**Kick-off: walking toy robot with lights and sound**

Our client, a consumer toy brand, wants a battery toy robot for children from three years up, to be made under contract. It sells from a window box in toy shops and supermarkets, so it must look like a warrior figure first and a machine second. The client's character sheet fixes the look: yellow and black armour, a helmet with a dark visor, and a toy blaster in the right fist. Switched on, it walks forward, plays sounds and flashes lights. The child turns the head and arms by hand, and they stay where they are put.

Targets:

- Volume: 100,000 a year.
- Size, with the arms down: at most 300 mm tall and 190 mm wide over the arms.
- Mass: at most 550 g with cells.
- Supply: 4.5 V from ordinary alkaline cells, about 1 W in play, and at least 6 hours of walking on one set.
- Speed: at least 30 mm/s on a smooth, hard indoor floor.
- Stability: it stands on a 5° slope with the arms in any pose.
- Handling: a brief pull of 70 N along a limb, a push of 45 N across a sole (sideways or forward), and a push of 30 N across a fist.
- Held legs: a child will hold them while it runs. Nothing may break or get hot.
- Cells: reachable only with a tool, and the fastener must stay captive when undone.

The factory price, boxed and without cells, should be US$6.50 or less.

The maker will be a mid-sized toy factory with a toolroom, plastics shop, paint and printing lines, sewing room and assembly benches. Local suppliers cover castings, electronics, motors, springs, sheet metal, turned and headed parts, foam and packaging.

---

**Walking without falling over**

The price points to one motor, and the first question is what kind of walk one motor can give. A true step lifts a foot, so the whole weight must stand over the other one. With the legs 58 mm apart, each sole's inner edge ends 2.7 mm short of the robot's middle. To balance on one foot with any margin, each sole would need a plate reaching under the other, which spoils the figure. Driven wheels under still legs would travel, but would not look like walking.

I let the feet stay on the floor. Two cranks, half a turn apart, rock the legs, and one-way wheels in the soles let each foot roll forward only. The foot moving back locks and pushes the body on.

Each leg pivots at 131 mm height. The crank sits 30 mm above that with a radius of 2.5 mm, and the ankle 100 mm below. The swing is asin(2.5/30) = 4.8° each way, and one turn carries the robot 4 × 100 × 2.5/30 = 33 mm.

An ankle that is only a pivot would let the body topple over its feet. A levelling link 18 mm behind each leg bar makes a parallelogram, so sole and body stay parallel. The wheels stand 34 mm ahead of the ankle and 28.5 mm behind it, which gives the slope target its base.

**One motor, and a child who holds the legs**

A motor for each leg would add a second motor and gear train to the price, and the two would have to be kept in step. One motor of the common 130 size lies crosswise at the top of a gearbox 27.2 mm wide over its side walls. Four spur stages of 10:30, 10:30, 10:32 and 10:36 give 103.7:1. At 4.5 V I expect 7,300 rpm and 0.6 mN·m, so the crank turns at 70 rpm. With 65% efficiency it gets 0.0006 × 103.7 × 0.65 = 0.040 N·m. That is 16 N at a crank pin and 4.8 N at the ankles between both legs, about the toy's own weight. Rolling should ask far less.

With the legs held, I estimate that the stalled motor would put 0.14 N·m on the crank. A fuse does nothing when the child forces the legs, and 45 N at an ankle then puts up to 45 × 100/30 × 0.0025 = 0.38 N·m on the crank. So a clutch sits on the crank shaft: six teeth 0.6 mm high with 25° ramps, under a spring. I expect it to slip at 0.05 N·m greased and 0.1 N·m dry. The shaft's collar and a circlip hold the spring force, so the clutch goes in as one unit. If the motor still stalls, its own resettable fuse opens.

Gears, cranks, clutch dog, ratchet wheels and pawls are acetal, which runs well on steel, ABS and PC/ABS. All bearings are plain. Rolling bearings would cost money and bring little at such small loads.

**Legs that take a push**

A push of 45 N sideways on a sole bends the leg bar. At 100 mm height the moment is 45 × 98 = 4.4 N·m. A flat bar would have to be thick and would sink in moulding, so the bar is a channel 13 mm wide and 12.5 mm deep there, with 2 mm flanges. Its section modulus is about 120 mm³, so the stress is about 37 MPa, against about 42 MPa that ABS bears for a short time, and about 50 MPa for the PC/ABS that the bar is moulded in. The thigh and shin can then be thin shells, 1.2 and 1.1 mm, closed round the bar.

A forward push also loads the levelling link: 45 × 29/18 = 72 N. The 3 mm link shaft carries this 12.6 mm outside the gearbox, which gives about 345 MPa. That is close to yield for drawn low-carbon wire, so this shaft and the hip's are of hardened medium-carbon steel.

**Arms and head that hold a pose**

Friction has to survive years of turning, so rubber makes it, not a tight plastic fit. Each shoulder peg, 15.3 mm across, runs in the torso's wall and in a rib behind it. An O-ring of 1.5 mm cord is squeezed to 1.2 mm between wall and flange. The neck has an O-ring in a groove. A lug stops the head at 25° each way, because the visor lamp's two leads pass through the neck. No lead enters a limb.

**Cells, light and sound**

4.5 V means three cells in series. Walking takes about 0.22 A, or 1 W. AAA cells, at roughly 1 Ah, would last under 5 hours; AA cells, at roughly 2 Ah, about 9. C cells would last longer but add some 130 g and could break the mass limit. Three AA cells fit a bay of 56.2 by 44.4 mm in the back. The door has two hooks and one waisted screw, whose thread spins free in the door when undone.

A slide switch cuts the whole supply. One board on the gearbox's wall is to carry fuses, reverse protection and a voice chip; the model has only its sockets so far, and the rest must be laid out. A 32 ohm speaker needs only one transistor. A 5 mm LED lights the belly plate and a 3 mm LED the visor. Both windows are smoke-tinted polycarbonate, so they look dark until lit.

**Moulding and closing it**

At 100,000 a year moulds pay for themselves, so the armour is ABS, or PC/ABS on limbs and blaster, coloured in the resin. Each limb splits into half shells with draft, closed by 2.3 × 8 tapping screws. Leg bar, link, foot and sole each serve both sides from one shape. Pins and shafts are headed or cut from steel wire. Contacts are stamped brass, nickel plated against corrosion.

Gun, legs, arms, head and torso front are built first. The clutch, shafts, motor and gears go into the right gearbox half, and the left half closes over them. The legs slide onto the shafts, the back shell goes on, then head, arms and front. The front's one plug goes in while it is held 60 mm off, and eight screws close it from behind. The same screws open it for repair. Fists and knee pads are glued and stay shut.

**Check against the brief**

- Size: met with the arms down, 266 mm tall and 168 mm wide.
- Mass: my budget is 420 g, and a tally of the pieces comes nearer 480 g. Both are under 550 g; to be weighed.
- Supply: met, 4.5 V. About 1 W and 9 hours are estimates to be tested.
- Speed: 33 mm × 70/60 = 39 mm/s. If each step loses a full ratchet tooth (1.7 mm), 35 mm/s is left on fresh cells. At 1.2 V a cell the motor turns at least a fifth slower under the same load, and 35 × 3.6/4.5 = 28 mm/s misses the 30. The gear ratio has to come down, unless the motor's curve at the real walking load, wheel washers included, shows enough speed; to be tested on a real floor.
- Slope: missed when it faces downhill, where the wheels are free and will probably let it roll away. Each wheel needs a spring washer that brakes it by at least 0.55 × 9.81 × sin 5° / 4 = 0.12 N at the tyre, reckoned at the mass limit, at some cost in speed and cell life. The washer's seat and force have to be worked out and tried: the wheel has only 0.6 mm of play between its cradles, these end level with the axle's top and give a washer no full face, and at a friction of 0.5 a brake of 0.48 × 9.81 × 0.5 / 4 = 0.6 N would make the tyre skid instead of roll. It should not tip: I estimate 11° backward, 7° with both arms straight back, and 0.6° less for play in the legs; to be tested.
- Pull of 70 N: to be tested, mainly at the shoulder's bearings and the elbow.
- Push of 45 N on a sole: to be tested. The leg bar has little margin. In low-carbon wire the link shaft could take a set, and so could the 5.5 mm hip shaft: 45 × 129 = 5.8 N·m gives about 355 MPa if it takes the whole sideways push. Both shafts are therefore of medium-carbon steel, hardened after heading to the 640 MPa yield of an 8.8 bolt.
- Push of 30 N on a fist: to be tested. I estimate 40 MPa at the corner of the upper arm's slot.
- Held legs: the clutch and the planned fuse are meant for this; heat and wear to be tested.
- Poses: not shown yet. The shoulder rings' friction, once the rubber has relaxed, has to be reckoned against the weight of the right arm with the blaster held straight out, and tried along with the neck's.
- Cells: met, by screw-closed door and captive screw.
- Price: not costed; parts, assembly and box have to be priced against the US$6.50 before release. One motor, plain bearings, shared leg parts and one screw size for most joints serve it.

Three other weak spots remain. A fall onto a limb can break it, and so can a hard push across the blaster's muzzle. Broken ABS can cut a child, so arms, legs and blaster are moulded in tougher PC/ABS, which costs more, and drop and push tests must show that no break leaves a sharp edge. The model below doesn't have the wheel washers or the board's circuit yet; these, and the open points on speed, poses and price, hold up its release. Nothing seals the works against dust or water.

design.py (build123d, millimetres) builds the pieces and their assembly, and ends with product, the parts list, where each made piece names the folder of its shop programs. Its other words: bodies: what moves as one, the first standing still; joins: how the copies of a body hold; joints: a tree, each at 0 in the pose drawn; stops: copies that meet at the end of a range; loops: pins that close a linkage; couples: gears, screws, belts and cables; followers: pushed along until they touch; rolls: how it runs on the floor; springs: their two ends; cables: drawn only; order: each copy with the way it comes from, and how far; show: about six seconds of the product at work; along: threaded on before the wire is fixed; yearly: how many are made in a year; spec: the ratings, loads, sizes and flows of such a product; drives: what moves each axis. Part 1 of 4:

FILE: design.py
"""Walking toy robot with light and sound, 266 mm tall.

One motor turns two cranks, half a turn apart, which rock the legs. A link behind each leg keeps its
sole level, and pawls let the sole wheels roll forward only. Head and arms are set by hand.
x points to the robot's left, y to its back, z up. Heights of body and legs count from the floor.
"""

import math
from bisect import bisect
from functools import cache
from itertools import accumulate

from build123d import *


# A frame is (across, along, out): a half shell lies on the plane of the first two, and is pulled along the third.
EX, EY, EZ = Vector(1, 0, 0), Vector(0, 1, 0), Vector(0, 0, 1)
FRONT, BACK = (EX, EZ, -EY), (EX, EZ, EY)
LEFT, RIGHT = (EY, EZ, EX), (EY, EZ, -EX)
UP, DOWN = (EX, EY, EZ), (EX, EY, -EZ)

# Moulding
WALL, TORSO_WALL = 1.2, 1.3  # shells of head and limbs, and of the torso, which carries the works
END_WALL = 2.6  # where an elbow link or a fist is trapped
DRAFT = 1.5  # shells
RIB_DRAFT = 0.7  # ribs and windows
BOSS_DRAFT = 1.2
BORE_DRAFT = 0.6
GROOVE_W, GROOVE_DEEP = 0.8, 0.25  # panel lines
RECESS = 0.25  # sunk panels
FAR = 70  # past any skin
LOFT_STEP, CLOSE_STEP = 3.5, 2  # between the sections of a skin; the close one where it narrows quickly, as at the right wrist

# Screw joints for 2.3 x 8 tapping screws
PILOT_D, PILOT_DEEP, PILOT_MOST, BOSS_D = 1.9, 7.6, 18, 4.6
TUBE_D, WELL_D, CLEAR_D, SEAT = 6.9, 4.9, 2.6, 1.6
SPIGOT_D, SPIGOT_DEEP = 4.9, 1
RIM_PIN_D, RIM_PIN_LONG, RIM_POST_D = 1.8, 2.5, 3.8  # pins that keep a seam flush far from its screws

# Axes
LEG_X, HIP_Z, ANKLE_Z = 29, 131, 31
CRANK_Z, CRANK_R = 161, 2.5
LINK_Y = 18  # the levelling link lies so far behind the leg bar
ARM_X, SHOULDER_Z, SHOULDER_SEAT = 63, 197, 44
UPPER_ARM, ELBOW_X, ARM_SWING, ELBOW_BEND = 42, 2.5, (25, 27), 30  # the swing of the left and the right arm
NECK_Z, HEAD_TURN, NECK_RANGE = 220, 16, 25

# Swivel of the neck, braked by an O-ring 10 x 2 that is squeezed by 20%; lengths count inward from the torso's seat
PEG_D, PEG_GROOVE_D, PEG_BORE, PEG_LONG = 13.3, 10.4, 7, 6.6
PEG_GROOVE, RING_AT, KEEPER = (0.4, 4.4), 1.6, (2.9, 4.2)
SWIVEL_PLAY, COLLAR_D = 0.3, 17.2
LUG_W, LUG_R, STOP_T = 7, 10.5, 2.2
# A shoulder's peg runs in the torso's wall and in a rib behind it. An O-ring 15 x 1.5, squeezed by 20% between that wall and
# the peg's flange, draws the arm's collar onto its seat and brakes it
ARM_PEG_D, ARM_PEG_BORE, ARM_PEG_LONG, ARM_COLLAR_R = 15.3, 10, 11.2, 11
ARM_RING, ARM_FLANGE_R, ARM_FLANGE_T, ARM_BEARING = (3, 4.2), 9.5, 1.8, (9.2, 10.6)

# Torso: z, half width, depth and fullness of the front, depth and fullness of the back
TORSO = (
    (110, 10, 11, 2.6, 9, 2.6), (112, 14.5, 18, 2.8, 15, 2.8), (118, 16.5, 26, 3, 20, 3), (131, 17.5, 32.5, 3.1, 23.5, 3.2),
    (138, 19, 34, 3, 24, 3.2), (143, 23, 35, 2.6, 24, 3), (148, 30, 36, 2.2, 24.5, 2.8), (153, 35, 37.5, 2, 25, 2.7),
    (158, 35.5, 39.5, 2, 26, 2.8), (168, 34.5, 42, 2.1, 27.5, 3), (174, 36.5, 44, 2.2, 28, 3), (181, 42, 46, 2.2, 29, 2.8),
    (193, 43.5, 48, 2.2, 29, 2.7), (203, 43, 45, 2.2, 28, 2.7), (211, 40.5, 38, 2.2, 25, 2.7), (217, 33, 28, 2.2, 21, 2.6),
    (NECK_Z, 26, 20, 2.2, 17, 2.5))
TORSO_FRONT = tuple((z, -w, w, h, n) for z, w, h, n, _, _ in TORSO)
TORSO_BACK = tuple((z, -w, w, h, n) for z, w, _, _, h, n in TORSO)
# Outlines seen from the front, from the middle outward: x, z and a corner radius
CHEST_EDGE = ((9.5, 187, 12), (19.5, 171, 5), (31, 174, 12), (50, 183))
PELVIS_EDGE = ((0, 130.5, 4), (7, 133, 2), (17.5, 151.5, 1), (29, 154, 10), (50, 160))
COLLAR_SCOOP, SCOOP_DEEP, SCOOP_START = ((11, 208.8, 11), (26, 228)), 2.5, 12  # it opens out toward the front
CHEST_LINES = ((200.5, 203.5, 39), (193, 195, 39))  # z in the middle, z at the ends, half length
CHEST_CREASE = ((32, 202.4), (27.7, 194.1))  # from one line to the other
SOUND_SLOTS = ((196.3, 10), (190.4, 18))  # z, length
SLOT_W = 1.2
CHEST_RIVETS = ((32, 183.5), (26, 182.5), (28, 178))
CHEST_SCREWS, PELVIS_SCREWS, TORSO_PINS = ((34.2, 184.5), (34.2, 209.3)), ((7.5, 117.5),), ((17, 217.9),)
WAIST_SCREW, WAIST_SCREW_Y = (28.1, 157.5), 3  # its tube also keeps the leg bar on its shaft
FIN = ((25, 217), (24.6, 237, 0.8), (26.8, 237, 0.8), (28.8, 217))
FIN_FRONT, FIN_BACK, FIN_TIP = 8, 20, 1.5
FIN_NOTCHES = (226, 2.5, 4)  # first z, pitch, count
NUB_R, NUB_Z = 3.3, 104
HIP_OPENING, BAR_SLOT_Z, BAR_SLOT_DEEP = (12, 20), (136, 151), 8.5  # ways for the legs' hubs and forks

# Belly plate
BELLY_SINK, BELLY_WALL = 1.8, 1.2
BELLY_OUTLINE = ((9, 189.5, 4), (19, 185, 4), (30.4, 185, 3), (32.5, 177), (50, 177), (50, 158.5), (28, 152.6), (18.2, 150.3), (8, 132.5),
                 (5.2, 121, 3))
BELLY_SHIELD = ((9.2, 186.5, 11), (19, 170.5), (20.5, 160), (17, 152), (6.7, 133.5, 2), (0, 131, 4))
BELLY_FIELD = ((10.5, 171.5, 1), (15.5, 153, 2), (6.5, 138.5, 3))
BELLY_ROD_X, BELLY_ROD_W, BELLY_ROD_Z = 6, 2.6, (142, 170)
BELLY_COLLARS, BELLY_PANEL = (143, 155), (2.8, 145, 168)  # z of the rods' collars; half width and z of the panel between the rods
BELLY_LOUVRES = (151, 2.4, 5)  # first z, pitch, count
WAIST_RIBS = (((23, 153.7), (40, 157.9), (40, 161.6), (23, 158.6)), ((23, 160.4), (40, 163.4), (40, 167.6), (23, 165)),
              ((23, 166.8), (40, 169.4), (40, 174.7), (23, 170.5)))
BELLY_SCREWS = ((26.5, 179.5), (-26.5, 179.5), (0, 126))
BELLY_LED_Z, BELLY_LED_Y = 153, 23.5

# Slotted posts that grip a pair of leads
CLIP, CLIP_SLOT, CLIP_DEEP = (3.9, 2.4), 1.5, 2.6
BELLY_CLIPS, BELLY_CLIP_Y = ((15, 177), (8, 167)), 32  # speaker, belly lamp
BAY_CLIPS = ((24.5, 186), (24.5, 169))  # on the bay's floor: the switch's leads

# Speaker 28 x 5, behind the chest's slots
SPEAKER_D = 28  # outside diameter
SPEAKER_H = 5  # depth over all
SPEAKER_RIM = 2  # width of the gasket on the rim
SPEAKER_RIM_H = 0.6  # gasket thickness
SPEAKER_TRAY = 2.6  # basket depth, rim to floor
SPEAKER_FLOOR = 22  # diameter of the basket's floor
SPEAKER_CUP = 13.5  # magnet cup diameter
SPEAKER_VENT = 2.2  # vents in the floor
SPEAKER_FLANGE, SPEAKER_Z, SPEAKER_Y, SPEAKER_SCREW_X = SPEAKER_RIM_H + 0.5, 192, 35.5, 16.6
SPEAKER_NIP = 0.15  # the bosses end so far short of the rim's back, and the screws' heads bear on the rim

# Bay for three AA cells (IEC LR6, 14.5 x 50.5), door and switch
CELL_D, CELL_LONG, CELL_PITCH, CELL_Y = 14.3, 50.3, 14.8, 23.7
BAY_Z, BAY_FLOOR, BAY_WALL, PACK_Y = 186.5, 16.4, 1.2, 32.9
CONTACT_T, CONTACT_W, CONTACT_H, TAG_W, TAG_LONG = 0.3, 10, 15, 3.4, 5
DIMPLE_D, DIMPLE_H = 2.4, 0.8  # it reaches the shortest plus pip of IEC LR6 (1 mm) past the guides' lips, or centres a spring
TAG_HOLE_D, TAG_HOLE_Y, TAG_BEND = 1.1, 1.7 - TAG_LONG, 45  # each tag is bent over behind the bay's floor
CELL_SPRING_D, CELL_SPRING_WIRE, CELL_SPRING_FITTED, CELL_SPRING_FREE = 5, 0.45, 4.5, 9.5
BAY_W, BAY_H = CELL_LONG + CELL_SPRING_FITTED + DIMPLE_H + 2 * CONTACT_T, 3 * CELL_PITCH
DOOR_T, DOOR_GAP, HOOK_X, HOOK_W, HOOK_LONG = 1.2, 0.25, 14, 6, 1.4
DOOR_POST = (1.6, 2)  # how far each post under the door stands out of the bay's end, and its width
DOOR_SCREW_Z, DOOR_TAB_T, DOOR_TAB_W = BAY_Z - BAY_H / 2 - 5, 3.9, 8.4
# The door's screw, 2.6 x 14, stays in the door: undone, its thread spins free in a chamber under the hole that its waist runs in
DOOR_SCREW_LONG, WAIST_D, WAIST_LONG, DOOR_HOLE_D, DOOR_PILOT_D = 14, 1.9, 8.4, 2.3, 2.2
DOOR_WELL_D, CHAMBER_D, DOOR_TUBE_D, DOOR_SOCKET_D = 5.5, 3.1, 5.3, 7.2
SWITCH_Z, SWITCH_Y, SWITCH_HOLES, SWITCH_TRAVEL = 143.5, 17, 15, 3
SWITCH_BODY, SWITCH_PLATE, SWITCH_LEVER = (10.6, 5.8, 5), (19.6, 5.8, 0.5), (3, 3, 9)

# Helmet: z, half width, depth and fullness of the face, depth and fullness of the back
HELMET = ((220.5, 21.5, 33, 2, 19, 2.4), (226, 22.3, 33, 2, 20, 2.4), (235, 22, 31.5, 2.1, 20, 2.4), (245, 21, 28, 2.2, 19, 2.4),
          (255, 18, 24, 2.3, 16, 2.3), (262, 13.5, 19, 2.3, 11, 2.2), (266, 7, 10, 2.2, 5, 2.2))
HELMET_FRONT = tuple((z, -w, w, h, n) for z, w, h, n, _, _ in HELMET)
HELMET_BACK = tuple((z, -w, w, h, n) for z, w, _, _, h, n in HELMET)
VISOR = ((8, 243, 1), (12.5, 244.5, 1.5), (12.5, 238, 3), (8, 233.5, 3), (3, 234.5, 1))
BROW = ((6, 263), (7.5, 248), (14, 250, 1), (14.5, 246, 0.5), (8, 243.6))
MUZZLE = ((3.5, 233.9), (8.5, 232.8, 2), (14, 236.5), (15, 233), (10, 227.5))
CHIN = ((3, 233, 1), (4, 227), (3.6, 221.5))
JAW_RIBS, JAW_X = ((221.6, 223.6), (224.5, 226.5)), (4.4, 17)
TEMPLE_RIBS = (15.4, 247, 2.4, 4)  # x and z of the first, pitch, count
CHEEK_VENTS = (17.3, 228.5, 1.8, 3)
EAR_Z, EAR_D, EAR_OUT = 236, 15, 23.6
HELMET_SCREWS, VISOR_PEGS, VISOR_PEG_D, VISOR_PEG_END = ((12, 228.5), (-12, 228.5)), ((9, 239), (-9, 239)), 3, 15
VISOR_LED_Z, VISOR_LED_Y, HELMET_PINS = 239, 22, ((0, 261.3),)
EYEPIECE_Z, EYEPIECE_Y, EYEPIECE_RIM, EYEPIECE_LENS = 249, 36.5, (17, 9.5), (14.5, 7)  # it stands before the brow
STALK, STALK_END = (12, 2.8), 23

# Upper arm, about the shoulder's axis: z, inner and outer edge, depth in front and behind, fullness
ARM = ((-33, -8, 13, 8, 8, 3.5), (-23, -10.6, 14, 9, 9.5, 3.5), (-17, -13.6, 15.5, 12, 13, 3.3), (-9, -17, 17.5, 15, 18, 3.2),
       (3, -18, 19, 17.5, 20, 3.2), (10, -17.5, 17.5, 15.5, 21, 3.2), (17, -13.5, 12.5, 9, 20, 3.4), (21.5, -9.5, 8.5, 4.5, 17, 3.6))
ARM_PLATE = ((-9, -14, 3), (10, -14, 3), (12, 8, 2), (-10, 8, 2))
ARM_CAP = ((-7, 9.5, 1), (7.5, 9.5, 1), (6, 19, 1), (-6, 19, 1))
ARM_DIMPLES = ((-2.5, 5.5), (5, 5.5), (1.2, 1.5))
ARM_RIVETS = ((14.5, 3), (14, -5.5))
ARM_SCREWS = ((2, 0), (0, -13.5))
ARM_RIB_Z, ARM_RIB_T, ARM_PAD_X, ARM_RIB_X = 6.4, 1.1, -15.2, -2  # a pad behind the peg, and two ribs that carry its walls on into the arm
ELBOW_W, ELBOW_TAB, ELBOW_NECK, ELBOW_HEAD, ELBOW_PLAY = 12, -23, 4, 6, 0.15
ELBOW_TOP, ELBOW_TOP_Y, BULKHEAD_T = -20, (4.4, 6.2), 1.6  # the link's top and its depth in front and behind; a bulkhead holds it
ELBOW_EAR_X, ELBOW_EAR_Y, ELBOW_EAR_T = 8, 3, 2.4  # the ears hang it in the upper arm
SLOT_RIB_T = 1.6  # a rib along each side of the link's slot ties the upper arm's end wall to the bulkhead
# The elbow link is cored from both sides
ELBOW_WEB, ELBOW_HEAD_T = 3, 3.2
ELBOW_POCKET = ((-8.2, -3.4), (-9, 0.7), (-15.2, 10.3), (-10.1, 13.3), (-11.9, 16.6), (-6.3, 19.9), (-4.2, 14), (-4.6, 11), (-2.2, 6.6), (3, 6),
                (6.1, 1.3), (6.1, -3.4), (2.3, -3.4), (2.3, -9.8), (-2.3, -9.8), (-2.3, -3.4))

# Forearms, about the elbow: z, edges, depth in front and behind, fullness
FOREARM_TOP, WRIST = -6, -59
LEFT_FOREARM = ((WRIST, -10, 8.5, 9, 9, 3), (-55, -12.5, 10, 11.5, 11.5, 3.2), (-42, -14, 11.5, 13, 13, 3.4), (-32, -15, 14, 14, 14, 3.4),
                (-20, -16, 15, 14.5, 15, 3.4), (-11, -16.5, 13.5, 13.5, 14.5, 3.2), (FOREARM_TOP, -14.5, 10.5, 12, 12.5, 3))
RIGHT_FOREARM = ((WRIST, -10, 10, 9, 9, 2.6), (-54, -12.5, 12.5, 11, 11, 2.5), (-49, -17, 14, 14, 14, 2.4), (-36, -20, 15, 15.5, 15.5, 2.4),
                 (-18, -20, 16, 16, 16, 2.4), (-10, -20, 17, 15.5, 16, 2.4), (FOREARM_TOP, -19.5, 16.5, 14, 15, 2.4))
FOREARM_FIN = ((-20, -19.4, -16.4, 6, 6, 3), (-8, -20.8, -16.8, 10, 10, 3), (3, -20.6, -17.6, 7, 7, 3), (15, -19.6, -17.8, 2, 2, 3))
FOREARM_SCREWS = ((0, -18), (0, -46))
FOREARM_PLATES = (((-12, -7.5), (1, -7.5), (2, -16), (-12, -16)),
                  ((3, -17, 2), (11.5, -17, 2), (11.5, -40, 2), (5, -40, 1), (5, -33), (1, -29, 2), (1, -21, 2)))
FOREARM_DIAL, FOREARM_HATCH = (4.5, -25, 9), (-10.5, -3, -53, -37)
FOREARM_DIAL_RIM, FOREARM_RIVET, CUFF_RIVET = 13, (-5.5, -51.3), (-4, -24)
FOREARM_LINES = ((-13, -1, -21), (-13, -2, -25))  # from x, to x, z
CUFF = ((-18, -8), (-18, -11), (-10, -16, 10), (8, -16, 10), (15, -11), (15, -8))
CUFF_LINES = ((-18, -12, -26), (-18, -12, -31), (-18, -12, -36), (7, 14, -21))
FIST = ((-12, -59.2, 1), (13, -59.2, 2), (16.5, -64, 3), (15.5, -74, 4), (9, -87, 4), (2, -91.5, 3), (-5, -91.5, 3), (-14, -83, 4), (-17, -72, 4),
        (-16, -63, 3))  # fingers
FIST_DEEP, GRIP = 10.5, (-1, -78.5, 13, 9)  # GRIP: x, z, width and height of the hole
FIST_STEPS = ((0, 0), (5, -0.1), (5.2, -0.6), (FIST_DEEP - 1.6, -0.8), (FIST_DEEP, -2))  # middle finger, outer finger, edge
FIST_BACK = ((5, -61, 1), (12.5, -61, 1), (14.5, -65, 1), (13.5, -71, 1), (5, -71, 1))
THUMB = ((-13.5, -62.5, 2), (-3, -62, 2), (-4, -71.5, 2), (-14.5, -75, 2))
TENON_W, TENON_HEAD, TENON_DEEP, FIST_PINS = 9, 12.5, 3.4, ((9.5, -66.5), (-9.5, -66.5))

# Gun, in the forearm's heights; y counts from the barrel's axis
GUN_X, GUN_Y = 1, -23.6
GUN_BLOCKS = ((-5, 6, -47, -33, 7.5), (-11, 7, -58, -43, 8.5), (-6, 11.9, -77, -57, 14))  # y, z, half width
SHROUD_D, SHROUD_Z, SHROUD_SLOT = 21.6, (-77, -107), (8, -94)
DRUM_D, DRUM_Z, DRUM_FLUTES, BARREL_D, MUZZLE_Z, MUZZLE_BORE = 21, (-62.5, -76.8), 10, 17.8, -120, 8
# Inside the yoke the shroud runs on through the floor, so far round from the back; the drum is stepped over it
YOKE_FLOOR, FLOOR_ANGLE, DRUM_PLAY = GUN_BLOCKS[2][2] + WALL + 0.2, 120, 0.15
GUN_SCREW, SHROUD_SCREW = (-2, -50.5), (13.2, -100)  # the second in a lug behind the shroud
PEG_WEB, TONGUE_W, BARB, GRIP_PLAY = 1.2, 2.8, 0.7, 0.1  # the peg that snaps into the fist
GUSSET = (12.7, 9)  # y of the gusset under the peg, at the peg and at the shroud's lug
CATCH_W, CATCH_DEEP = 4, 1.8  # the notch for its barb, at the fist's parting

# Thigh, about the leg's middle: z, inner and outer edge, depth in front and behind, fullness
THIGH = ((88, -10.5, 10.5, 8, 12, 3.5), (92, -11, 12, 14.5, 19, 3.5), (99, -11, 12.5, 17, 24, 3.6), (114, -11, 13, 18, 26, 3.6),
         (129, -10.8, 13.5, 20, 25, 3.5), (136, -9.6, 13.5, 19.5, 23, 3.3), (141, -6.2, 13, 17, 19, 3), (145, 0, 12, 12, 14, 2.8),
         (147.5, 4.5, 10.5, 7, 8, 2.6))
THIGH_PANEL = ((-7, 100), (9, 100), (9, 129, 6), (-7, 129, 6))
THIGH_SCREWS = ((7.9, 96), (7.6, 139.5))

# Shin: z, front face, back, inner and outer half width, half width of the front face, fullness
SHIN = ((17, -26, 25, 19.5, 19.5, 17, 3), (38, -24, 25, 19.3, 19.3, 16.3, 3), (46, -20.5, 24, 18.3, 18, 14.3, 2.8),
        (56, -18.3, 25, 18, 16.6, 12.5, 2.6),
        (66, -17.8, 31, 21, 16.3, 12, 2.4), (77, -18, 35, 23.2, 16.3, 12, 2.3), (88, -18, 35, 22.5, 16.3, 12, 2.3), (103, -18, 30, 18, 15.5, 11, 2.3))
SHIN_HEM = ((-40, 38), (-20, 38, 8), (-13.5, 34, 6), (-8.5, 20.5, 10), (8, 20.5, 10), (13.5, 27.3, 5), (40, 27.3), (40, 5), (-40, 5))
SHIN_SCOOP = ((-40, 92), (-17, 92, 3), (-11, 87.4, 6), (15, 87.4, 8), (25.5, 97, 6), (45, 99), (45, 120), (-40, 120))
ANKLE_BOSS_D, ANKLE_BOSS_X, ANKLE_DISH_D, ANKLE_ARC_D, ANKLE_ARC_DEEP = 16, 25, 11, 26, 0.2
SHIN_WALL = 1.1  # a cover only: the leg bar carries the load
SHIN_SCREWS, SHIN_PEG_Z, SHIN_PINS = ((-11.5, 53), (0, 74)), 46, ((30, 82),)

# Knee pad: z, half width at the back, half width and depth of the shoulder, half width and depth of the face
KNEE_Y = -18.8
KNEE = ((70, 12.5, 12.2, 2, 9, 5.5), (76, 15.5, 15.2, 2.5, 9.5, 7.5), (85, 16.2, 15.8, 3.5, 9.5, 10), (102, 16, 15.4, 5, 8.5, 14.5),
        (109, 14, 13.4, 5, 8, 13), (116, 11.5, 11, 3, 7, 7.5), (119, 8.5, 8.2, 1.5, 5.5, 4))
KNEE_WINDOW = ((3.7, 76), (11.5, 76, 1), (13.6, 81, 1), (13.6, 100, 0.5), (3.7, 101))
KNEE_RIBS = (77.4, 4.8, 5, 2.6)  # first z, pitch, count, height
KNEE_CAP = ((-3, 107), (3, 107), (3, 117.5), (-3, 117.5))
KNEE_CAP_LINES = (1.2, 110.5)  # x, from z
KNEE_EAR, KNEE_EAR_X = ((-1, 77), (8, 77.5), (17, 80, 5), (17, 91, 5), (-1, 92)), (14.8, 16)
KNEE_PEGS, KNEE_PEG_D, KNEE_PEG_LONG, KNEE_INSERT_RIM = (80, 86.5), 3, 3.5, 0.8

# Foot: y, half width at the sole, half width and height of the shoulder, half width and height of the top
SOLE_Z, SOLE_T, SOLE_RIM_Z = 1.7, 1.2, 8
FOOT_Z = SOLE_Z + SOLE_T
FOOT = ((-51.3, 19.5, 18.5, 8, 13.2, 19.5), (-49, 21.3, 20.3, 9, 14, 25.5), (-44, 23.3, 22.1, 10, 14.8, 30.9), (-33, 24.3, 23, 10, 15, 34.5),
        (-24, 24.3, 23, 10, 14.6, 32),
        (-14, 24.3, 23, 9.5, 13.3, 26), (-5, 24.3, 22.8, 9, 12.5, 22.4), (16, 24, 22.6, 9, 12.5, 22.4), (29, 22.8, 21.6, 9, 12.5, 20),
        (37, 20.5, 19.5, 8, 12, 15))
SOLE = ((22, -53, 4), (26.3, -44, 12), (26.3, 24, 20), (23.5, 37, 2))
TOE_VENT = (13, -45, -31, 5)  # width, from y, to y, slats
FOOT_RIVET = (20.5, -4.5)
FOOT_SCREWS = ((15, -14), (-15, -14))
LUG_T, ANKLE_LUGS = 2.6, ((0, 8.7, 4.4), (LINK_Y, 5.2, 3.3))  # for bar and link: y, half the gap, radius

# One-way wheels
WHEEL_Y, WHEEL_D, DRUM_SEAT_D, TYRE_W, AXLE_D, AXLE_LONG = (-34, 28.5), 13, 9, 7, 2, 16
RATCHET_TEETH, RATCHET_TIP, RATCHET_ROOT, RATCHET_W = 24, 5.7, 5, 3
PAWL_REACH, PAWL_NOSE, PAWL_T, PAWL_TAIL, PAWL_LIFT, CRADLE_X, CRADLE_T = 10.5, 75, 2.2, 5, 12, 5.7, 1.6

# Leg bar and levelling link
BAR_X, BAR_T, BAR_W, LINK_T, LINK_W = 20.5, 3.5, 13, 3.2, 5.4
# From the ankle to the head of its fork the bar is a channel; its flanges: z, depth
WEB_T, FLANGE_T, FLANGES = 1.4, 2, ((ANKLE_Z - 2, 7.5), (76, 12), (100, 12.5), (122, 14.5), (135, 14.5), (154, BAR_T))
# Hip and link shaft are headed wire, hardened to the yield of an 8.8 bolt, each with a collar that the gearbox's halves shut in
HIP_SHAFT, LINK_SHAFT, SHAFT_COLLAR = (5.5, 57), (3, 57), (0.7, 1.8)  # diameter and length; the collar's height and width
PIN_D, SHAFT_PLAY, BORE_LAND, HUB_D, EYE_D, LEAD_IN = 2.5, 0.1, 2.6, 9.6, 6, 0.5
ANKLE_PIN_HEAD = (4.2, 1)
EYE_BEVEL = (0.5, 0.8)  # across and along the link's upper eye, where the thigh's wall swings past it

# Gearbox: module 0.5, 10:30, 10:30, 10:32 and 10:36, 103.7 : 1
MODULE, PINION_TEETH, WHEEL_TEETH, MESH_PLAY = 0.5, 10, (36, 32, 30, 30), 0.1
PINION_TOOTH, WHEEL_TOOTH = (0.35, 1.3, 1), (-0.35, 0.9, 1.6)  # shift, addendum and dedendum in modules: contact ratio 1.4
TRAIN_LEAN = (135, 135, 90, 90)  # direction from each wheel to its pinion, from the crank upward
GEAR_X, GEAR_W, PINION_W, GEAR_BORE, PINION_BORE = (-2.1, 2, 5.5, 9), 2.3, 4.3, 2.1, 1.97
GEAR_PIN_D, GEAR_PIN_X = 2, (-12, 14)
TAIL_Y, TAIL_Z = LINK_Y + 5.4, (124, 136.3)  # the case's tail lies in a pocket of the back shell
CASE = ((-7, TAIL_Z[0], 5), (TAIL_Y, TAIL_Z[0], 4), (TAIL_Y, TAIL_Z[1], 3), (6.5, TAIL_Z[1], 3), (6.5, 148, 3), (12, 153, 6), (12, 172, 6),
        (9, 180, 6), (9, 208, 5), (-28, 208, 4), (-28.6, 161.5, 7), (-12, 151, 6), (-7, 146, 5))
CASE_X, CASE_WALL, CASE_SCREWS = 13.6, 1.2, ((-0.3, 143), (-21, 166), (1.8, 200.6))
MOUNT_X, MOUNT_Y, MOUNT_Z, MOUNT_T = 18.5, 5.5, 177, 2.4
SADDLE_Y, SADDLE_Z, SADDLE_T, SADDLE_DEEP = CASE[8][0], 199, 1.4, 2.4
HOOD_Y, HOOD_Z, HOOD_T = 10.3, (154, 170), 1.1  # a hood over the left crank and fork keeps the leads off them
MOTOR_X, MOTOR_D, MOTOR_FLATS, MOTOR_LONG, MOTOR_SHAFT = 2.5, 20.1, 15.1, 25, 9  # frame size 130
JOURNAL_D, JOURNAL_X, CRANK_DISC_X, CRANK_DISC_D, CRANK_PIN_D = 7.4, 11, 17.8, 10.5, 5
CRANK_SHAFT_D, CRANK_SHAFT_LONG, CRANK_FLAT = 4, 36, 1.1  # the flats of both ends lie in one plane, and clock the cranks
CRANK_COLLAR_D, CRANK_COLLAR_X = 6, (9.2, 10.6)
CIRCLIP_D, CIRCLIP_GROOVE, CIRCLIP_T, CIRCLIP_X = 7, 3.2, 0.6, -9.5  # DIN 6799 3.2
# Clutch: the dog is fast on the shaft's flat. The output gear rides up its ramps, and slides on the round, where it passes no torque.
# With 15 N at the crest it slips at 0.05 N m greased (friction 0.1) and 0.1 N m dry (0.3)
DOG_D, DOG_T, DOG_HUB_D, DOG_TEETH, DOG_TOOTH, DOG_RAMP, DOG_TOOTH_R = 12, 1.6, 6.4, 6, 0.6, 25, (3.6, 5.6)
OUTPUT_W, CLUTCH_SPRING_D, CLUTCH_WIRE, CLUTCH_COILS, CLUTCH_FREE = 2.8, 5.6, 0.7, 6, 13

# Sound board on the gearbox's left wall, about its middle
BOARD, BOARD_AT = (36, 24, 1.6), (17, -10, 196)
BOARD_HOLES = ((14.5, -8.5), (-14.5, -8.5))
# JST series: pitch, hole, body beyond the end poles, body below and above the poles, height of the socket, and with its plug
JST = {"ZH": (1.5, 0.73, 1.5, 1.3, 2.2, 4.5, 5.8), "PH": (2, 0.75, 1.95, 1.7, 2.8, 6, 8), "XH": (2.5, 1, 2.45, 2.35, 3.4, 7, 9.8)}
# Series, poles and place: no plug fits another's socket, and all lie ahead of the back shell's rim
SOCKETS = {"Front": ("PH", 4, -11, -3), "Visor": ("ZH", 2, -14.3, 7), "Motor": ("PH", 2, -7, 7), "Supply": ("XH", 2, 2, 6.5)}


# ---- Modelling aids ----

def point(frame, a, b, c):
    return frame[0] * a + frame[1] * b + frame[2] * c


def both_sides(half):
    """The closed outline that a half outline and its mirror image give."""
    return [*half, *((-p[0], *p[1:]) for p in reversed(half) if p[0])]


def flipped(outline):
    return [(-p[0], *p[1:]) for p in outline]


def paired(places):
    return tuple((side * a, b) for a, b in places for side in (1, -1))


def rect(a0, a1, b0, b1, r=0):
    return (a0, b0, r), (a1, b0, r), (a1, b1, r), (a0, b1, r)


def loop(frame, outline, c, grow=0):
    """A wire round corners (a, b, radius) at height c, grown outward by grow."""
    corners = [Vector(p[0], p[1]) for p in outline]
    turn = math.copysign(1, sum(p.cross(q).Z for p, q in zip(corners, corners[1:] + corners[:1])))
    runs = []
    for k, p in enumerate(corners):
        into, on = (p - corners[k - 1]).normalized(), (corners[(k + 1) % len(corners)] - p).normalized()
        bend = math.atan2(into.cross(on).Z, into.dot(on))
        out = (into + on).normalized().cross(EZ) * turn
        p += out * (grow / math.cos(bend / 2))
        r = outline[k][2] if len(outline[k]) > 2 else 0
        if r:
            r = max(r + grow * turn * math.copysign(1, bend), 0.2)
            reach = r * abs(math.tan(bend / 2))
            run = [p - into * reach, p + (on - into).normalized() * (r / math.cos(bend / 2) - r), p + on * reach]
        else:
            run = [p]
        runs.append([point(frame, q.X, q.Y, c) for q in run])
    edges = []
    for run, after in zip(runs, runs[1:] + runs[:1]):
        edges += [Edge.make_three_point_arc(*run)] if len(run) > 1 else []
        edges.append(Edge.make_line(run[-1], after[0]))
    return Wire(edges)


def prism(frame, outline, c0, c1, draft=0, grow=0):
    """The outline at c0, extruded to c1; it narrows on the way by the draft, or widens if that is negative."""
    if not draft:
        return Solid.extrude(Face(loop(frame, outline, c0, grow)), frame[2] * (c1 - c0))
    taper = abs(c1 - c0) * math.tan(math.radians(draft))
    return Solid.make_loft([loop(frame, outline, c0, grow), loop(frame, outline, c1, grow - taper)], ruled=True)


def post(frame, a, b, d, c0, c1, draft=0):
    """A round post, d across at c0, drafted like a prism."""
    base, long = Plane(point(frame, a, b, c0), x_dir=frame[0] * 0.8 + frame[1] * 0.6, z_dir=frame[2] * (c1 - c0)), abs(c1 - c0)
    return Solid.make_cone(d / 2, d / 2 - long * math.tan(math.radians(draft)), long, base) if draft else Solid.make_cylinder(d / 2, long, base)


def turned(origin, axis, profile, start, angle=360):
    """A profile of (radius, length) drawn toward start, and revolved about the axis."""
    return Solid.revolve(Face(Wire.make_polygon([Vector(origin) + start * r + axis * s for r, s, *_ in profile])), angle, Axis(origin, axis))


def slab(frame, c0=0, c1=FAR):
    return prism(frame, rect(-300, 300, -300, 300), c0, c1)


def trimmed(shapes, tool):
    return [s for shape in shapes for s in Compound([shape]).cut(tool).solids()]


def common(shapes, tool):
    return [s for shape in shapes for s in (shape & tool).solids()]


@cache
def slopes(rows):
    rates = [[(q - p) / (b[0] - a[0]) for p, q in zip(a, b)] for a, b in zip(rows, rows[1:])]
    return [rates[0], *([2 * p * q / (p + q) if p * q > 0 else 0 for p, q in zip(a, b)] for a, b in zip(rates, rates[1:])), rates[-1]]


def row_at(rows, b):
    """The sizes at b, on curves through the rows that never overshoot them."""
    b = min(max(b, rows[0][0]), rows[-1][0])
    k = min(bisect([r[0] for r in rows], b), len(rows) - 1) - 1
    h = rows[k + 1][0] - rows[k][0]
    t = (b - rows[k][0]) / h
    return [(1 + 2 * t) * (1 - t) ** 2 * p + t * (1 - t) ** 2 * h * u + t * t * (3 - 2 * t) * q + t * t * (t - 1) * h * v
            for p, q, u, v in zip(rows[k], rows[k + 1], *slopes(rows)[k:k + 2])][1:]


def sunk_row(rows, b, sink, gives):
    """The sizes at b of a surface that lies sink under the skin; gives: how much of it each size takes."""
    near = [(row_at(rows, b + sink * math.sin(t)), sink * math.cos(t)) for t in (k * math.pi / 16 for k in range(-8, 9))]
    return [(max if g * sink > 0 else min)(r[i] + g * deep for r, deep in near) if g else near[8][0][i] for i, g in enumerate(gives)]


def arch(middle, half, high, n, lean, until=math.pi):
    """Points at even steps over a superellipse that stands on c = -1 and leans in by the draft."""
    fine = []
    for t in (until * k / 240 for k in range(241)):
        rise = abs(math.sin(t)) ** (2 / n) if abs(math.sin(t)) > 1e-9 else 0
        fine.append(Vector(middle + (half - min(lean * high, half / 2) * rise) * math.copysign(abs(math.cos(t)) ** (2 / n), math.cos(t)),
                           (high + 1) * rise - 1))
    run = [0, *accumulate((q - p).length for p, q in zip(fine, fine[1:]))]
    spots = [(bisect(run, s := run[-1] * k / 14) - 1, s) for k in range(1, 14)]
    points = [fine[0], *(fine[i] + (fine[i + 1] - fine[i]) * ((s - run[i]) / (run[i + 1] - run[i])) for i, s in spots), fine[-1]]
    last = Vector(-lean, -1) if until == math.pi else fine[-1] - fine[-2]
    return points, [way.normalized() * (run[-1] / 14) for way in (Vector(-lean, 1), last)]


def round_section(a0, a1, high, n, lean):
    return [arch((a0 + a1) / 2, (a1 - a0) / 2, high, n, lean)]


def faced_section(a0, a1, high, crease, n, lean):
    """Round, but for a flat face at a0 that ends in a crease."""
    until = math.pi - math.asin((crease / high) ** (n / 2))
    half = (a1 - a0) / (1 + abs(math.cos(until)) ** (2 / n))
    points, ways = arch(a1 - half, half, high, n, lean, until)
    return [(points, ways), ([points[-1], Vector(points[-1].X - lean * crease, -1)], None)]


def facet_section(base, shoulder, shoulder_high, top, high, lean):
    """A flat top, two slopes and two sides."""
    corners = [Vector(base + 0.2, -4), Vector(shoulder, shoulder_high), Vector(top, high)]
    corners += [Vector(-p.X, p.Y) for p in reversed(corners)]
    return [([p, q], None) for p, q in zip(corners, corners[1:])]


GIVES = {round_section: (1, -1, -1, 0), faced_section: (1, -1, -1, -0.6, 0), facet_section: (-1, -1, -0.35, -0.55, -1)}


@cache
def sculpt(rows, frame_key, sink, section, step):
    frame, gives = [Vector(v) for v in frame_key], GIVES[section]
    first, last = rows[0][0] + sink, rows[-1][0] - sink
    fine = [(b := first + (last - first) * k / 160, *sunk_row(rows, b, sink, gives)) for k in range(161)]
    run = [0, *accumulate(math.hypot(q[0] - p[0], max(abs(v - u) for u, v in zip(p[1:], q[1:]))) for p, q in zip(fine, fine[1:]))]
    count, wires = min(max(round(run[-1] / step), 12), 40), []
    for k in range(count + 1):
        i = min(bisect(run, s := run[-1] * k / count), 160) - 1
        b = fine[i][0] + (fine[i + 1][0] - fine[i][0]) * (s - run[i]) / (run[i + 1] - run[i])
        steep = min(max(math.hypot(1, (fine[i + 1][j] - fine[i][j]) / (fine[i + 1][0] - fine[i][0])) for j in (1, 2)), 2.5)
        tilt = math.tan(math.radians(1)) * (1 - 2 * k / count)  # drafts both ends
        place = lambda p, at=b: point(frame, p.X, at + tilt * p.Y, p.Y)
        runs = section(*sunk_row(rows, b, sink, gives), math.tan(math.radians(DRAFT)) * steep)
        edges = [Edge.make_spline([place(p) for p in points], [place(w, 0) for w in ways], parameters=list(range(len(points))), scale=False)
                 if ways else Edge.make_line(*map(place, points)) for points, ways in runs]
        wires.append(Wire([*edges, Edge.make_line(place(runs[-1][0][-1]), place(runs[0][0][0]))]))
    return Solid.make_loft(wires)


class Skin:
    """One side of a sculpted body, lofted through its rows."""

    def __init__(self, rows, frame, section=round_section, step=LOFT_STEP):
        self.rows, self.frame, self.section, self.step = rows, frame, section, step

    def under(self, sink):
        """All that lies sink or more under the skin; it reaches a little past the parting."""
        return sculpt(self.rows, tuple(tuple(v) for v in self.frame), sink, self.section, self.step)

    def solid(self, sink=0):
        return trimmed([self.under(sink)], slab(self.frame, -9, 0))[0]

    def height(self, a, b):
        if self.section is facet_section:
            _, shoulder, shoulder_high, top, high = row_at(self.rows, b)
            return high - (high - shoulder_high) * max(abs(a) - top, 0) / (shoulder - top)
        points = [p for run, _ in self.section(*row_at(self.rows, b), math.tan(math.radians(DRAFT))) for p in run]
        return next((p.Y + (q.Y - p.Y) * (a - p.X) / (q.X - p.X) for p, q in zip(points, points[1:]) if q.X < a <= p.X), 0)

    def raised(self, outlines, high, draft=0):
        return common([prism(self.frame, outline, 0, FAR, draft, 0.4 * draft) for outline in outlines], self.under(-high))

    def sunk(self, outlines, deep=GROOVE_DEEP):
        return trimmed([prism(self.frame, outline, -0.5, FAR) for outline in outlines], self.under(deep))

    def inside(self, shapes, sink=WALL / 2):
        """Bosses and ribs, ended in the middle of the wall."""
        return trimmed(shapes, slab(self.frame, 0, 2 * FAR).cut(self.under(sink)))

    def ball(self, a, b, r, lift):
        """A ball whose middle lies lift above the skin."""
        normal = Vector(self.height(a - 1, b) - self.height(a + 1, b), self.height(a, b - 1) - self.height(a, b + 1), 2).normalized()
        middle = Vector(a, b, self.height(a, b)) + normal * lift
        return Solid.make_sphere(r, Plane(point(self.frame, *middle), x_dir=point(self.frame, *-normal), z_dir=point(self.frame, *normal.cross(EY))))

    def sites(self, places):
        """(a, b, c) of screw joints: c is where the boss that takes the thread ends."""
        low = lambda a, b: min(self.height(a + u, b + v) for u, v in ((2, 0), (-2, 0), (0, 2), (0, -2)))
        return tuple((a, b, math.floor(low(a, b) - PILOT_DEEP - 1.6)) for a, b in places)

    def long_pilots(self, sites):
        """Pilot holes that core long bosses up to the wall, or as far as a core pin stands."""
        return [pilots(self.frame, [(a, b, c)], min(self.sites([(a, b)])[0][2] + PILOT_DEEP - c, PILOT_MOST))[0] for a, b, c in sites]


def front_and_back(rows, step=LOFT_STEP):
    return (Skin(tuple((b, a0, a1, h, n) for b, a0, a1, h, _, n in rows), FRONT, step=step),
            Skin(tuple((b, a0, a1, h, n) for b, a0, a1, _, h, n in rows), BACK, step=step))


def bosses(frame, sites, to=FAR):
    return [post(frame, a, b, BOSS_D, c, to, -BOSS_DRAFT) for a, b, c in sites]


def pilots(frame, sites, deep=PILOT_DEEP, d=PILOT_D):
    r = d / 2
    profile = [(0, -1), (r + 0.3, -1), (r + 0.3, 0), (r, 0.3), (r - deep * math.tan(math.radians(BORE_DRAFT)), deep), (0, deep)]
    return [turned(point(frame, a, b, c), frame[2], profile, frame[0]) for a, b, c in sites]


def tubes(frame, sites, to=-FAR):
    """In the other half: the tubes that meet those bosses."""
    return [post(frame, a, b, TUBE_D, c + SPIGOT_DEEP, to, -1) for a, b, c in sites]


def wells(frame, sites):
    return [post(frame, a, b, WELL_D, c - SEAT, -FAR, -1) for a, b, c in sites]


def spigots(frame, sites):
    """The recess that centres each boss, and the hole for its screw."""
    profile = [(0, -SEAT - 1), (CLEAR_D / 2, -SEAT - 1), (CLEAR_D / 2, 0), (SPIGOT_D / 2 - 0.05, 0), (SPIGOT_D / 2 + 0.15, SPIGOT_DEEP + 0.2),
               (0, SPIGOT_DEEP + 0.2)]
    return [turned(point(frame, a, b, c), frame[2], profile, frame[0]) for a, b, c in sites]


def rim_pins(frame, places, to=FAR):
    """Posts that end in a pointed pin beyond the parting."""
    r, root = RIM_PIN_D / 2, RIM_PIN_D / 2 + 0.3
    profile = [(0, -RIM_PIN_LONG), (r - 0.35, -RIM_PIN_LONG), (r - 0.03, 0.5 - RIM_PIN_LONG), (r, 0), (root, 0),
               (root + to * math.tan(math.radians(RIB_DRAFT)), to), (0, to)]
    return [turned(point(frame, a, b, 0), frame[2], profile, frame[0]) for a, b in places]


def rim_posts(frame, places, to=FAR):
    return [post(frame, a, b, RIM_POST_D, 0, to, -RIB_DRAFT) for a, b in places]


def rim_sockets(frame, places):
    return pilots(frame, [(a, b, 0) for a, b in places], 2.5 * RIM_PIN_LONG, RIM_PIN_D + 0.1)


def clips(frame, places, c, to):
    """Posts that end at c, each with an upright slot."""
    (wide, high), half = CLIP, CLIP_SLOT / 2
    return [prism(frame, rect(a - wide / 2, a + wide / 2, b - high / 2, b + high / 2), c, to, -RIB_DRAFT)
            .cut(prism(frame, rect(a - half, a + half, b - high, b + high), c + CLIP_DEEP, c - 1, -RIB_DRAFT)) for a, b in places]


def stroke(start, end):
    """A straight panel line that runs up or down."""
    return [(a + side * GROOVE_W / 2, b) for (a, b), side in ((start, -1), (start, 1), (end, 1), (end, -1))]


def disc(a, b, d):
    """A round outline."""
    return rect(a - d / 2, a + d / 2, b - d / 2, b + d / 2, d / 2 - 0.1)


def band(middle_z, end_z, half):
    """A panel line that bows across the front."""
    line = ((half * 0.45, middle_z, 60), (half, end_z))
    return both_sides([*((x, z + GROOVE_W / 2, *r) for x, z, *r in line), *((x, z - GROOVE_W / 2, *r) for x, z, *r in reversed(line))])


def half_turned(origin, axis, profile, frame):
    """The half of a revolved profile that lies on the frame's side of the parting."""
    return turned(origin, axis, profile, frame[2].cross(axis), 180)


def peg_core(origin, inward, frame, d, root, long):
    return turned(origin, inward, [(0, -root - 0.1), (d / 2, -root), (d / 2, long + 1), (0, long + 1.1)], -frame[2])


def swivel_rib(origin, inward, frame, half, s0, s1):
    """A plate across a swivel's axis, from the parting to the wall."""
    local, at = (frame[2].cross(inward), inward, frame[2]), origin.dot(frame[2].cross(inward))
    return prism(local, rect(at - half, at + half, origin.dot(inward) + s0, origin.dot(inward) + s1), 0, 40, -BORE_DRAFT)


def flare(origin, inward, frame, r, wide, s0, s1):
    """The lead-in along both edges of a half bore."""
    across, deep = frame[2].cross(inward), 4.5 * wide
    outline = both_sides([(r + wide, -1), (r + wide, 0), (math.sqrt(r * r - deep * deep) - 0.1, deep)])
    return prism((across, frame[2], inward), [(origin.dot(across) + a, c) for a, c in outline], origin.dot(inward) + s0, origin.dot(inward) + s1)


def mirrored(part):
    with BuildPart() as other:
        add(mirror(part, Plane.YZ, mode=Mode.PRIVATE))
    return other.part


# ---- Torso ----

TORSO_SKIN, BACK_SKIN = Skin(TORSO_FRONT, FRONT), Skin(TORSO_BACK, BACK)
TORSO_MID = 0.95  # ribs and bosses end so far under the skin
CHEST_SITES, PELVIS_SITES = tuple((x, z, -SPIGOT_DEEP) for x, z in paired(CHEST_SCREWS)), TORSO_SKIN.sites(paired(PELVIS_SCREWS))
WAIST_SITES = tuple((x, z, WAIST_SCREW_Y) for x, z in paired([WAIST_SCREW]))
TORSO_SITES, BELLY_SITES = CHEST_SITES + PELVIS_SITES + WAIST_SITES, TORSO_SKIN.sites(BELLY_SCREWS)
SPEAKER_SITES = tuple((x, SPEAKER_Z, SPEAKER_Y - SPEAKER_FLANGE + SPEAKER_NIP) for x in (SPEAKER_SCREW_X, -SPEAKER_SCREW_X))
NECK = Vector(0, 0, NECK_Z), -EZ  # the middle of the seat, and the way in
SHOULDERS = (Vector(SHOULDER_SEAT, 0, SHOULDER_Z), -EX), (Vector(-SHOULDER_SEAT, 0, SHOULDER_Z), EX)
SEAT_R, SEAT_DRAFT = 13, math.tan(math.radians(1.3))


def neck_bore(frame):
    """Its edges are flared, so that the O-ring is led in and not nipped."""
    bore, rib, step = (PEG_D + SWIVEL_PLAY) / 2, (PEG_GROOVE_D + SWIVEL_PLAY) / 2, KEEPER[0]
    profile = [(0, -2.1), (bore, -2), (bore, step), (rib, step + 0.1), (rib, PEG_LONG), (0, PEG_LONG + 0.1)]
    return [turned(*NECK, profile, -frame[2]), flare(*NECK, frame, bore, 0.6, -1.5, step - 0.1)]


def shoulder_bore(origin, inward, frame):
    """Both bearings, the face for the O-ring between them, and a ramp that leads the ring onto that face."""
    bore, room, face, end = (ARM_PEG_D + SWIVEL_PLAY) / 2, ARM_FLANGE_R + 0.4, ARM_RING[0], ARM_RING[1] + ARM_FLANGE_T + 0.4
    profile = [(0, -2.1), (bore, -2), (bore, face - 0.02), (room, face + 0.02), (room, end), (bore, end + 0.1), (bore, ARM_PEG_LONG + 0.5),
               (0, ARM_PEG_LONG + 0.6)]
    at = origin.dot(inward) + face
    ramp = prism((inward, frame[2], EZ), [(at - 0.45, -1), (at - 0.45, 0), (at + 0.15, 2), (at + 0.15, -1)], origin.Z - room + 0.3, origin.Z + room - 0.3)
    return [turned(origin, inward, profile, -frame[2]), ramp, flare(origin, inward, frame, bore, 0.3, -1.5, ARM_PEG_LONG)]


def swivel_bores(frame):
    return [*neck_bore(frame), *(tool for shoulder in SHOULDERS for tool in shoulder_bore(*shoulder, frame))]


def swivel_ribs(frame):
    """Pads behind the three seats, and each shoulder's inner bearing, which spans between two screws."""
    pad, bearing = (ARM_FLANGE_R + 1.6, 0.9, ARM_RING[0] + 0.4), ((CHEST_SCREWS[1][1] - CHEST_SCREWS[0][1]) / 2, *ARM_BEARING)
    return [swivel_rib(*NECK, frame, COLLAR_D / 2, 0.9, KEEPER[1] - 0.05),
            *(swivel_rib(*shoulder, frame, *rib) for shoulder in SHOULDERS for rib in (pad, bearing))]


def shoulder_seats(frame):
    profile = [(0, 0), (SEAT_R, SEAT_R * SEAT_DRAFT), (SEAT_R + 1.5, 3.5), (0, 3.5)]
    return [half_turned(*shoulder, profile, frame) for shoulder in SHOULDERS]


def fins(frame, long):
    """The collar's two fins: each slopes from its blunt tip on the parting down to the shoulder."""
    slope = prism(LEFT, [(0, FIN[1][1] + 0.5), (frame[2].Y * FIN_TIP, FIN[1][1] + 0.2), (frame[2].Y * long, FIN[0][1] + 3),
                         (frame[2].Y * long, FIN[0][1] - 3), (0, FIN[0][1] - 3)], -FAR, FAR)
    foot = [(FIN[0][0], FIN[0][1] - 6), *FIN[1:3], (FIN[3][0], FIN[3][1] - 6)]
    return common([prism(frame, outline, 0, long + 1, RIB_DRAFT) for outline in (foot, flipped(foot))], slope)


def fin_notches():
    (first, pitch, count), slope = FIN_NOTCHES, (FIN_FRONT - FIN_TIP) / (FIN[1][1] - FIN[0][1] - 3)
    return [prism(FRONT, rect(side * 23.5, side * 30, z, z + 1), FIN_TIP + slope * (FIN[1][1] - z) - 0.8, FIN_FRONT, -RIB_DRAFT)
            for z in (first + k * pitch for k in range(count)) for side in (1, -1)]


def nub(frame):
    top = TORSO[0][0] + 1 - NUB_Z
    return half_turned((0, 0, NUB_Z), EZ, [(0, 0), (NUB_R * 0.5, 0.4), (NUB_R * 0.85, 1.5), (NUB_R, NUB_R), (NUB_R, top), (0, top)], frame)


def flange_depth(z):
    return next(d0 + (d1 - d0) * (z - z0) / (z1 - z0) for (z0, d0), (z1, d1) in zip(FLANGES, FLANGES[1:]) if z <= z1)

def hip_openings(frame):
    """A slot for each leg's fork, a hole for its hub, and behind it a slot for the link's shaft."""
    slot = [*((BAR_X + flange_depth(z) + 0.7, z) for z in BAR_SLOT_Z), *((BAR_X - 0.7, z) for z in reversed(BAR_SLOT_Z))]
    ways = [*(prism(frame, outline, BAR_SLOT_DEEP, -1, -RIB_DRAFT) for outline in (slot, flipped(slot))),
            post(LEFT, 0, HIP_Z, HUB_D + 0.6, -HIP_OPENING[1], HIP_OPENING[1])]
    if frame is BACK:
        half = LINK_SHAFT[0] / 2 + 0.3
        ways += [prism(frame, rect(side * HIP_OPENING[0], side * HIP_OPENING[1], HIP_Z - half, HIP_Z + half), LINK_Y + half, 0, -RIB_DRAFT)
                 for side in (1, -1)]
    return ways


def below_chest():
    return prism(FRONT, both_sides([*CHEST_EDGE, (50, 95)]), -2, FAR, -RIB_DRAFT, -0.5)


def above_pelvis():
    return prism(FRONT, both_sides([*PELVIS_EDGE, (50, 240)]), -2, FAR, -RIB_DRAFT, -0.4)


def sound_slots():
    return [prism(FRONT, rect(-long / 2, long / 2, z - SLOT_W / 2, z + SLOT_W / 2, 0.5), SPEAKER_Y + 5, FAR) for z, long in SOUND_SLOTS]


def speaker_seat():
    """A ring under the speaker's upper half and past both screws, with a rim that centres it."""
    r, y = SPEAKER_D / 2, SPEAKER_Y
    ring = [(r - 0.9, y), (r + 0.15, y), (r + 0.2, y - SPEAKER_FLANGE), (r + 1.2, y - SPEAKER_FLANGE), (r + 1.2, y + 0.1), (r + 1.35, y + 12),
            (r - 1.05, y + 12)]
    return turned((0, 0, SPEAKER_Z), -EY, ring, EX.rotate(Axis.Y, 10), 200)


def collar_scoop(wall=0):
    """The dish under the chin; with a wall, all that the hollow must leave round it."""
    return trimmed([prism(FRONT, both_sides(COLLAR_SCOOP), SCOOP_START - wall, FAR, -8, wall)], TORSO_SKIN.under(SCOOP_DEEP + wall))


def make_chest():
    skin, pins = TORSO_SKIN, paired(TORSO_PINS)
    with BuildPart() as chest:
        add(skin.solid())
        add(below_chest(), mode=Mode.SUBTRACT)
        add(skin.sunk([band(*line) for line in CHEST_LINES]), mode=Mode.SUBTRACT)
        add(skin.sunk([stroke(*CHEST_CREASE), flipped(stroke(*CHEST_CREASE))], GROOVE_DEEP + 0.1), mode=Mode.SUBTRACT)
        add([skin.ball(x, z, 3, -2.3) for x, z in paired(CHEST_RIVETS)])
        add([*shoulder_seats(FRONT), *fins(FRONT, FIN_FRONT)])
        add(fin_notches(), mode=Mode.SUBTRACT)
        add(skin.under(TORSO_WALL).cut(*collar_scoop(TORSO_WALL)), mode=Mode.SUBTRACT)
        add(skin.inside([*bosses(FRONT, CHEST_SITES + BELLY_SITES[:2] + SPEAKER_SITES), speaker_seat(), *swivel_ribs(FRONT), *rim_posts(FRONT, pins)],
                        TORSO_MID))
        add([*collar_scoop(), post(FRONT, 0, SPEAKER_Z, SPEAKER_D + 0.3, SPEAKER_Y, SPEAKER_Y - 3, -2)], mode=Mode.SUBTRACT)
        add([*skin.long_pilots(CHEST_SITES), *pilots(FRONT, BELLY_SITES[:2]), *pilots(FRONT, SPEAKER_SITES, 6.6), *swivel_bores(FRONT),
             *sound_slots(), *rim_sockets(FRONT, pins)], mode=Mode.SUBTRACT)
    return chest.part


def make_pelvis():
    skin = TORSO_SKIN
    with BuildPart() as pelvis:
        add(skin.solid())
        add(above_pelvis(), mode=Mode.SUBTRACT)
        add(skin.sunk([rect(-GROOVE_W / 2, GROOVE_W / 2, 114, 133)]), mode=Mode.SUBTRACT)
        add(nub(FRONT))
        add(skin.under(TORSO_WALL), mode=Mode.SUBTRACT)
        add(skin.inside(bosses(FRONT, PELVIS_SITES + BELLY_SITES[2:]), TORSO_MID))
        add([*pilots(FRONT, PELVIS_SITES + BELLY_SITES[2:]), *hip_openings(FRONT)], mode=Mode.SUBTRACT)
    return pelvis.part


def belly_blank():
    return prism(FRONT, both_sides(BELLY_OUTLINE), 0, FAR, RIB_DRAFT, 0.4)


def belly_cups():
    """Room for the bosses of chest and pelvis."""
    return [post(FRONT, a, b, SPIGOT_D, c, FAR, -BOSS_DRAFT) for a, b, c in BELLY_SITES]


def make_belly_plate():
    skin, (louvre_z, pitch, count) = TORSO_SKIN, BELLY_LOUVRES
    rods = [rect(x - BELLY_ROD_W / 2, x + BELLY_ROD_W / 2, *BELLY_ROD_Z, 1) for x in (BELLY_ROD_X, -BELLY_ROD_X)]
    collars = [rect(x - 1.9, x + 1.9, z - 0.7, z + 0.7) for x in (BELLY_ROD_X, -BELLY_ROD_X) for z in BELLY_COLLARS]
    louvres = [rect(side * 8.4, side * 12.2, louvre_z + k * pitch, louvre_z + k * pitch + 1.2) for k in range(count) for side in (1, -1)]
    with BuildPart() as plate:
        add(skin.solid(BELLY_SINK))
        add(belly_blank(), mode=Mode.INTERSECT)
        add(skin.raised([both_sides(BELLY_SHIELD)], -0.7))
        add(skin.raised([*WAIST_RIBS, *map(flipped, WAIST_RIBS)], -0.4, RIB_DRAFT))
        add(skin.sunk([both_sides(BELLY_FIELD)], 1.6), mode=Mode.SUBTRACT)
        add(skin.raised([*rods, *louvres, rect(-BELLY_PANEL[0], *BELLY_PANEL, 1)], -0.95))
        add(skin.raised(collars, -0.4))
        add(skin.under(BELLY_SINK + BELLY_WALL), mode=Mode.SUBTRACT)
        cups = [post(FRONT, a, b, TUBE_D, c - SEAT, FAR, -BOSS_DRAFT) for a, b, c in BELLY_SITES]
        add(skin.inside([*cups, post(FRONT, 0, BELLY_LED_Z, 7.6, BELLY_LED_Y, FAR, -RIB_DRAFT), *bosses(FRONT, WAIST_SITES),
                         *clips(FRONT, BELLY_CLIPS, BELLY_CLIP_Y, FAR)], BELLY_SINK + BELLY_WALL / 2))
        add([*belly_cups(), *pilots(FRONT, WAIST_SITES)], mode=Mode.SUBTRACT)
        add([post(FRONT, a, b, CLEAR_D, c + 1, c - 3) for a, b, c in BELLY_SITES], mode=Mode.SUBTRACT)
        add(post(FRONT, 0, BELLY_LED_Z, 5.2, BELLY_LED_Y - 1, BELLY_LED_Y + 8, BORE_DRAFT), mode=Mode.SUBTRACT)  # for a 5 mm LED
    return plate.part


BAY = rect(-BAY_W / 2, BAY_W / 2, BAY_Z - BAY_H / 2, BAY_Z + BAY_H / 2, 1)
BAY_TOP, DOOR_Y, DOOR_SEAT = BAY_Z + BAY_H / 2, PACK_Y - DOOR_T, PACK_Y - DOOR_TAB_T
DOOR_BOSS_Y = DOOR_SEAT + SEAT - WAIST_LONG
CELL_Z = tuple(BAY_Z + k * CELL_PITCH for k in (1, 0, -1))  # plus poles to the left, right and left
BRIDGES = ((-1, BAY_Z + CELL_PITCH / 2), (1, BAY_Z - CELL_PITCH / 2))  # side, z
TERMINALS = ((1, CELL_Z[0]), (-1, CELL_Z[2]))  # plus, minus
MOUNT_SITES = tuple((x, MOUNT_Z, MOUNT_Y) for x in (MOUNT_X, -MOUNT_X))
SWITCH_SITES = tuple((x, SWITCH_Z, SWITCH_Y) for x in (SWITCH_HOLES / 2, -SWITCH_HOLES / 2))
STOP_X = math.hypot(LUG_W / 2, LUG_R) * math.sin(math.atan2(LUG_W / 2, LUG_R) + math.radians(NECK_RANGE))


def door_tab(grow):
    half = DOOR_TAB_W / 2 + grow
    return rect(-half, half, DOOR_SCREW_Z - half, BAY_Z - BAY_H / 2 + 1.5, 1.5)


def contact_guides():
    """Ribs at the bay's ends, beside each plate; a lip on each stands in front of the plate's edge."""
    edges = [(side, z + way * long / 2, way) for places, long in ((BRIDGES, CELL_PITCH + CONTACT_W), (TERMINALS, CONTACT_W)) for side, z in places
             for way in (1, -1)]
    guides = []
    for side, z, way in edges:
        wall, lip = BAY_W / 2 + 1, BAY_W / 2 - CONTACT_T - 0.1
        shape = [(wall, 0.15), (lip, 0.15), (lip, -0.9), (lip - 1, -0.9), (lip - 1, 2.6), (wall, 2.6)]
        guides.append(prism(BACK, [(side * x, z + way * v) for x, v in shape], BAY_FLOOR - 0.5, BAY_FLOOR + 2.9))
    return guides


def door_seats():
    """Posts at the bay's ends, in its corners and between the plates, clear of the cells' shoulders; the door rests on them."""
    out, wide = DOOR_POST
    spans = [(side, BAY_Z + way * (BAY_H / 2 - wide), BAY_Z + way * (BAY_H / 2 + 0.3)) for side in (1, -1) for way in (1, -1)]
    spans += [(-side, z - wide / 2, z + wide / 2) for side, z in BRIDGES]
    return [prism(BACK, rect(side * (BAY_W / 2 - out), side * (BAY_W / 2 + 0.3), *z), DOOR_Y, BAY_FLOOR, -RIB_DRAFT) for side, *z in spans]


def bay_tools():
    """What is cut from outside: the bay, the recess for the door's tab, the socket for its tube and the hole for its screw."""
    return [prism(BACK, BAY, BAY_FLOOR, FAR, -RIB_DRAFT), prism(BACK, door_tab(DOOR_GAP), DOOR_SEAT, FAR, -RIB_DRAFT),
            post(BACK, 0, DOOR_SCREW_Z, DOOR_SOCKET_D, DOOR_BOSS_Y, DOOR_SEAT + 1, -RIB_DRAFT),
            *pilots(FRONT, [(0, DOOR_SCREW_Z, -DOOR_BOSS_Y)], DOOR_SCREW_LONG - WAIST_LONG + 1.2, DOOR_PILOT_D)]


def saddle():
    """A rib on the bay's floor, notched for the gearbox. It and the tail's pocket take what the legs put on the gearbox."""
    outline = rect(-CASE_X - 2.6, CASE_X + 2.6, SADDLE_Z - SADDLE_T / 2, SADDLE_Z + SADDLE_T / 2)
    rib = prism(BACK, outline, SADDLE_Y - SADDLE_DEEP, BAY_FLOOR - 0.5, -RIB_DRAFT)
    return rib.cut(prism(BACK, rect(-CASE_X - 0.1, CASE_X + 0.1, SADDLE_Z - 3, SADDLE_Z + 3), SADDLE_Y + 0.05, 0, -RIB_DRAFT))


def tail_pocket(grow=0):
    return prism(BACK, rect(-CASE_X - 0.15, CASE_X + 0.15, TAIL_Z[0] - 0.1, TAIL_Z[1] + 0.1, 0.3), TAIL_Y + 0.05 + grow, 5, -RIB_DRAFT, grow)
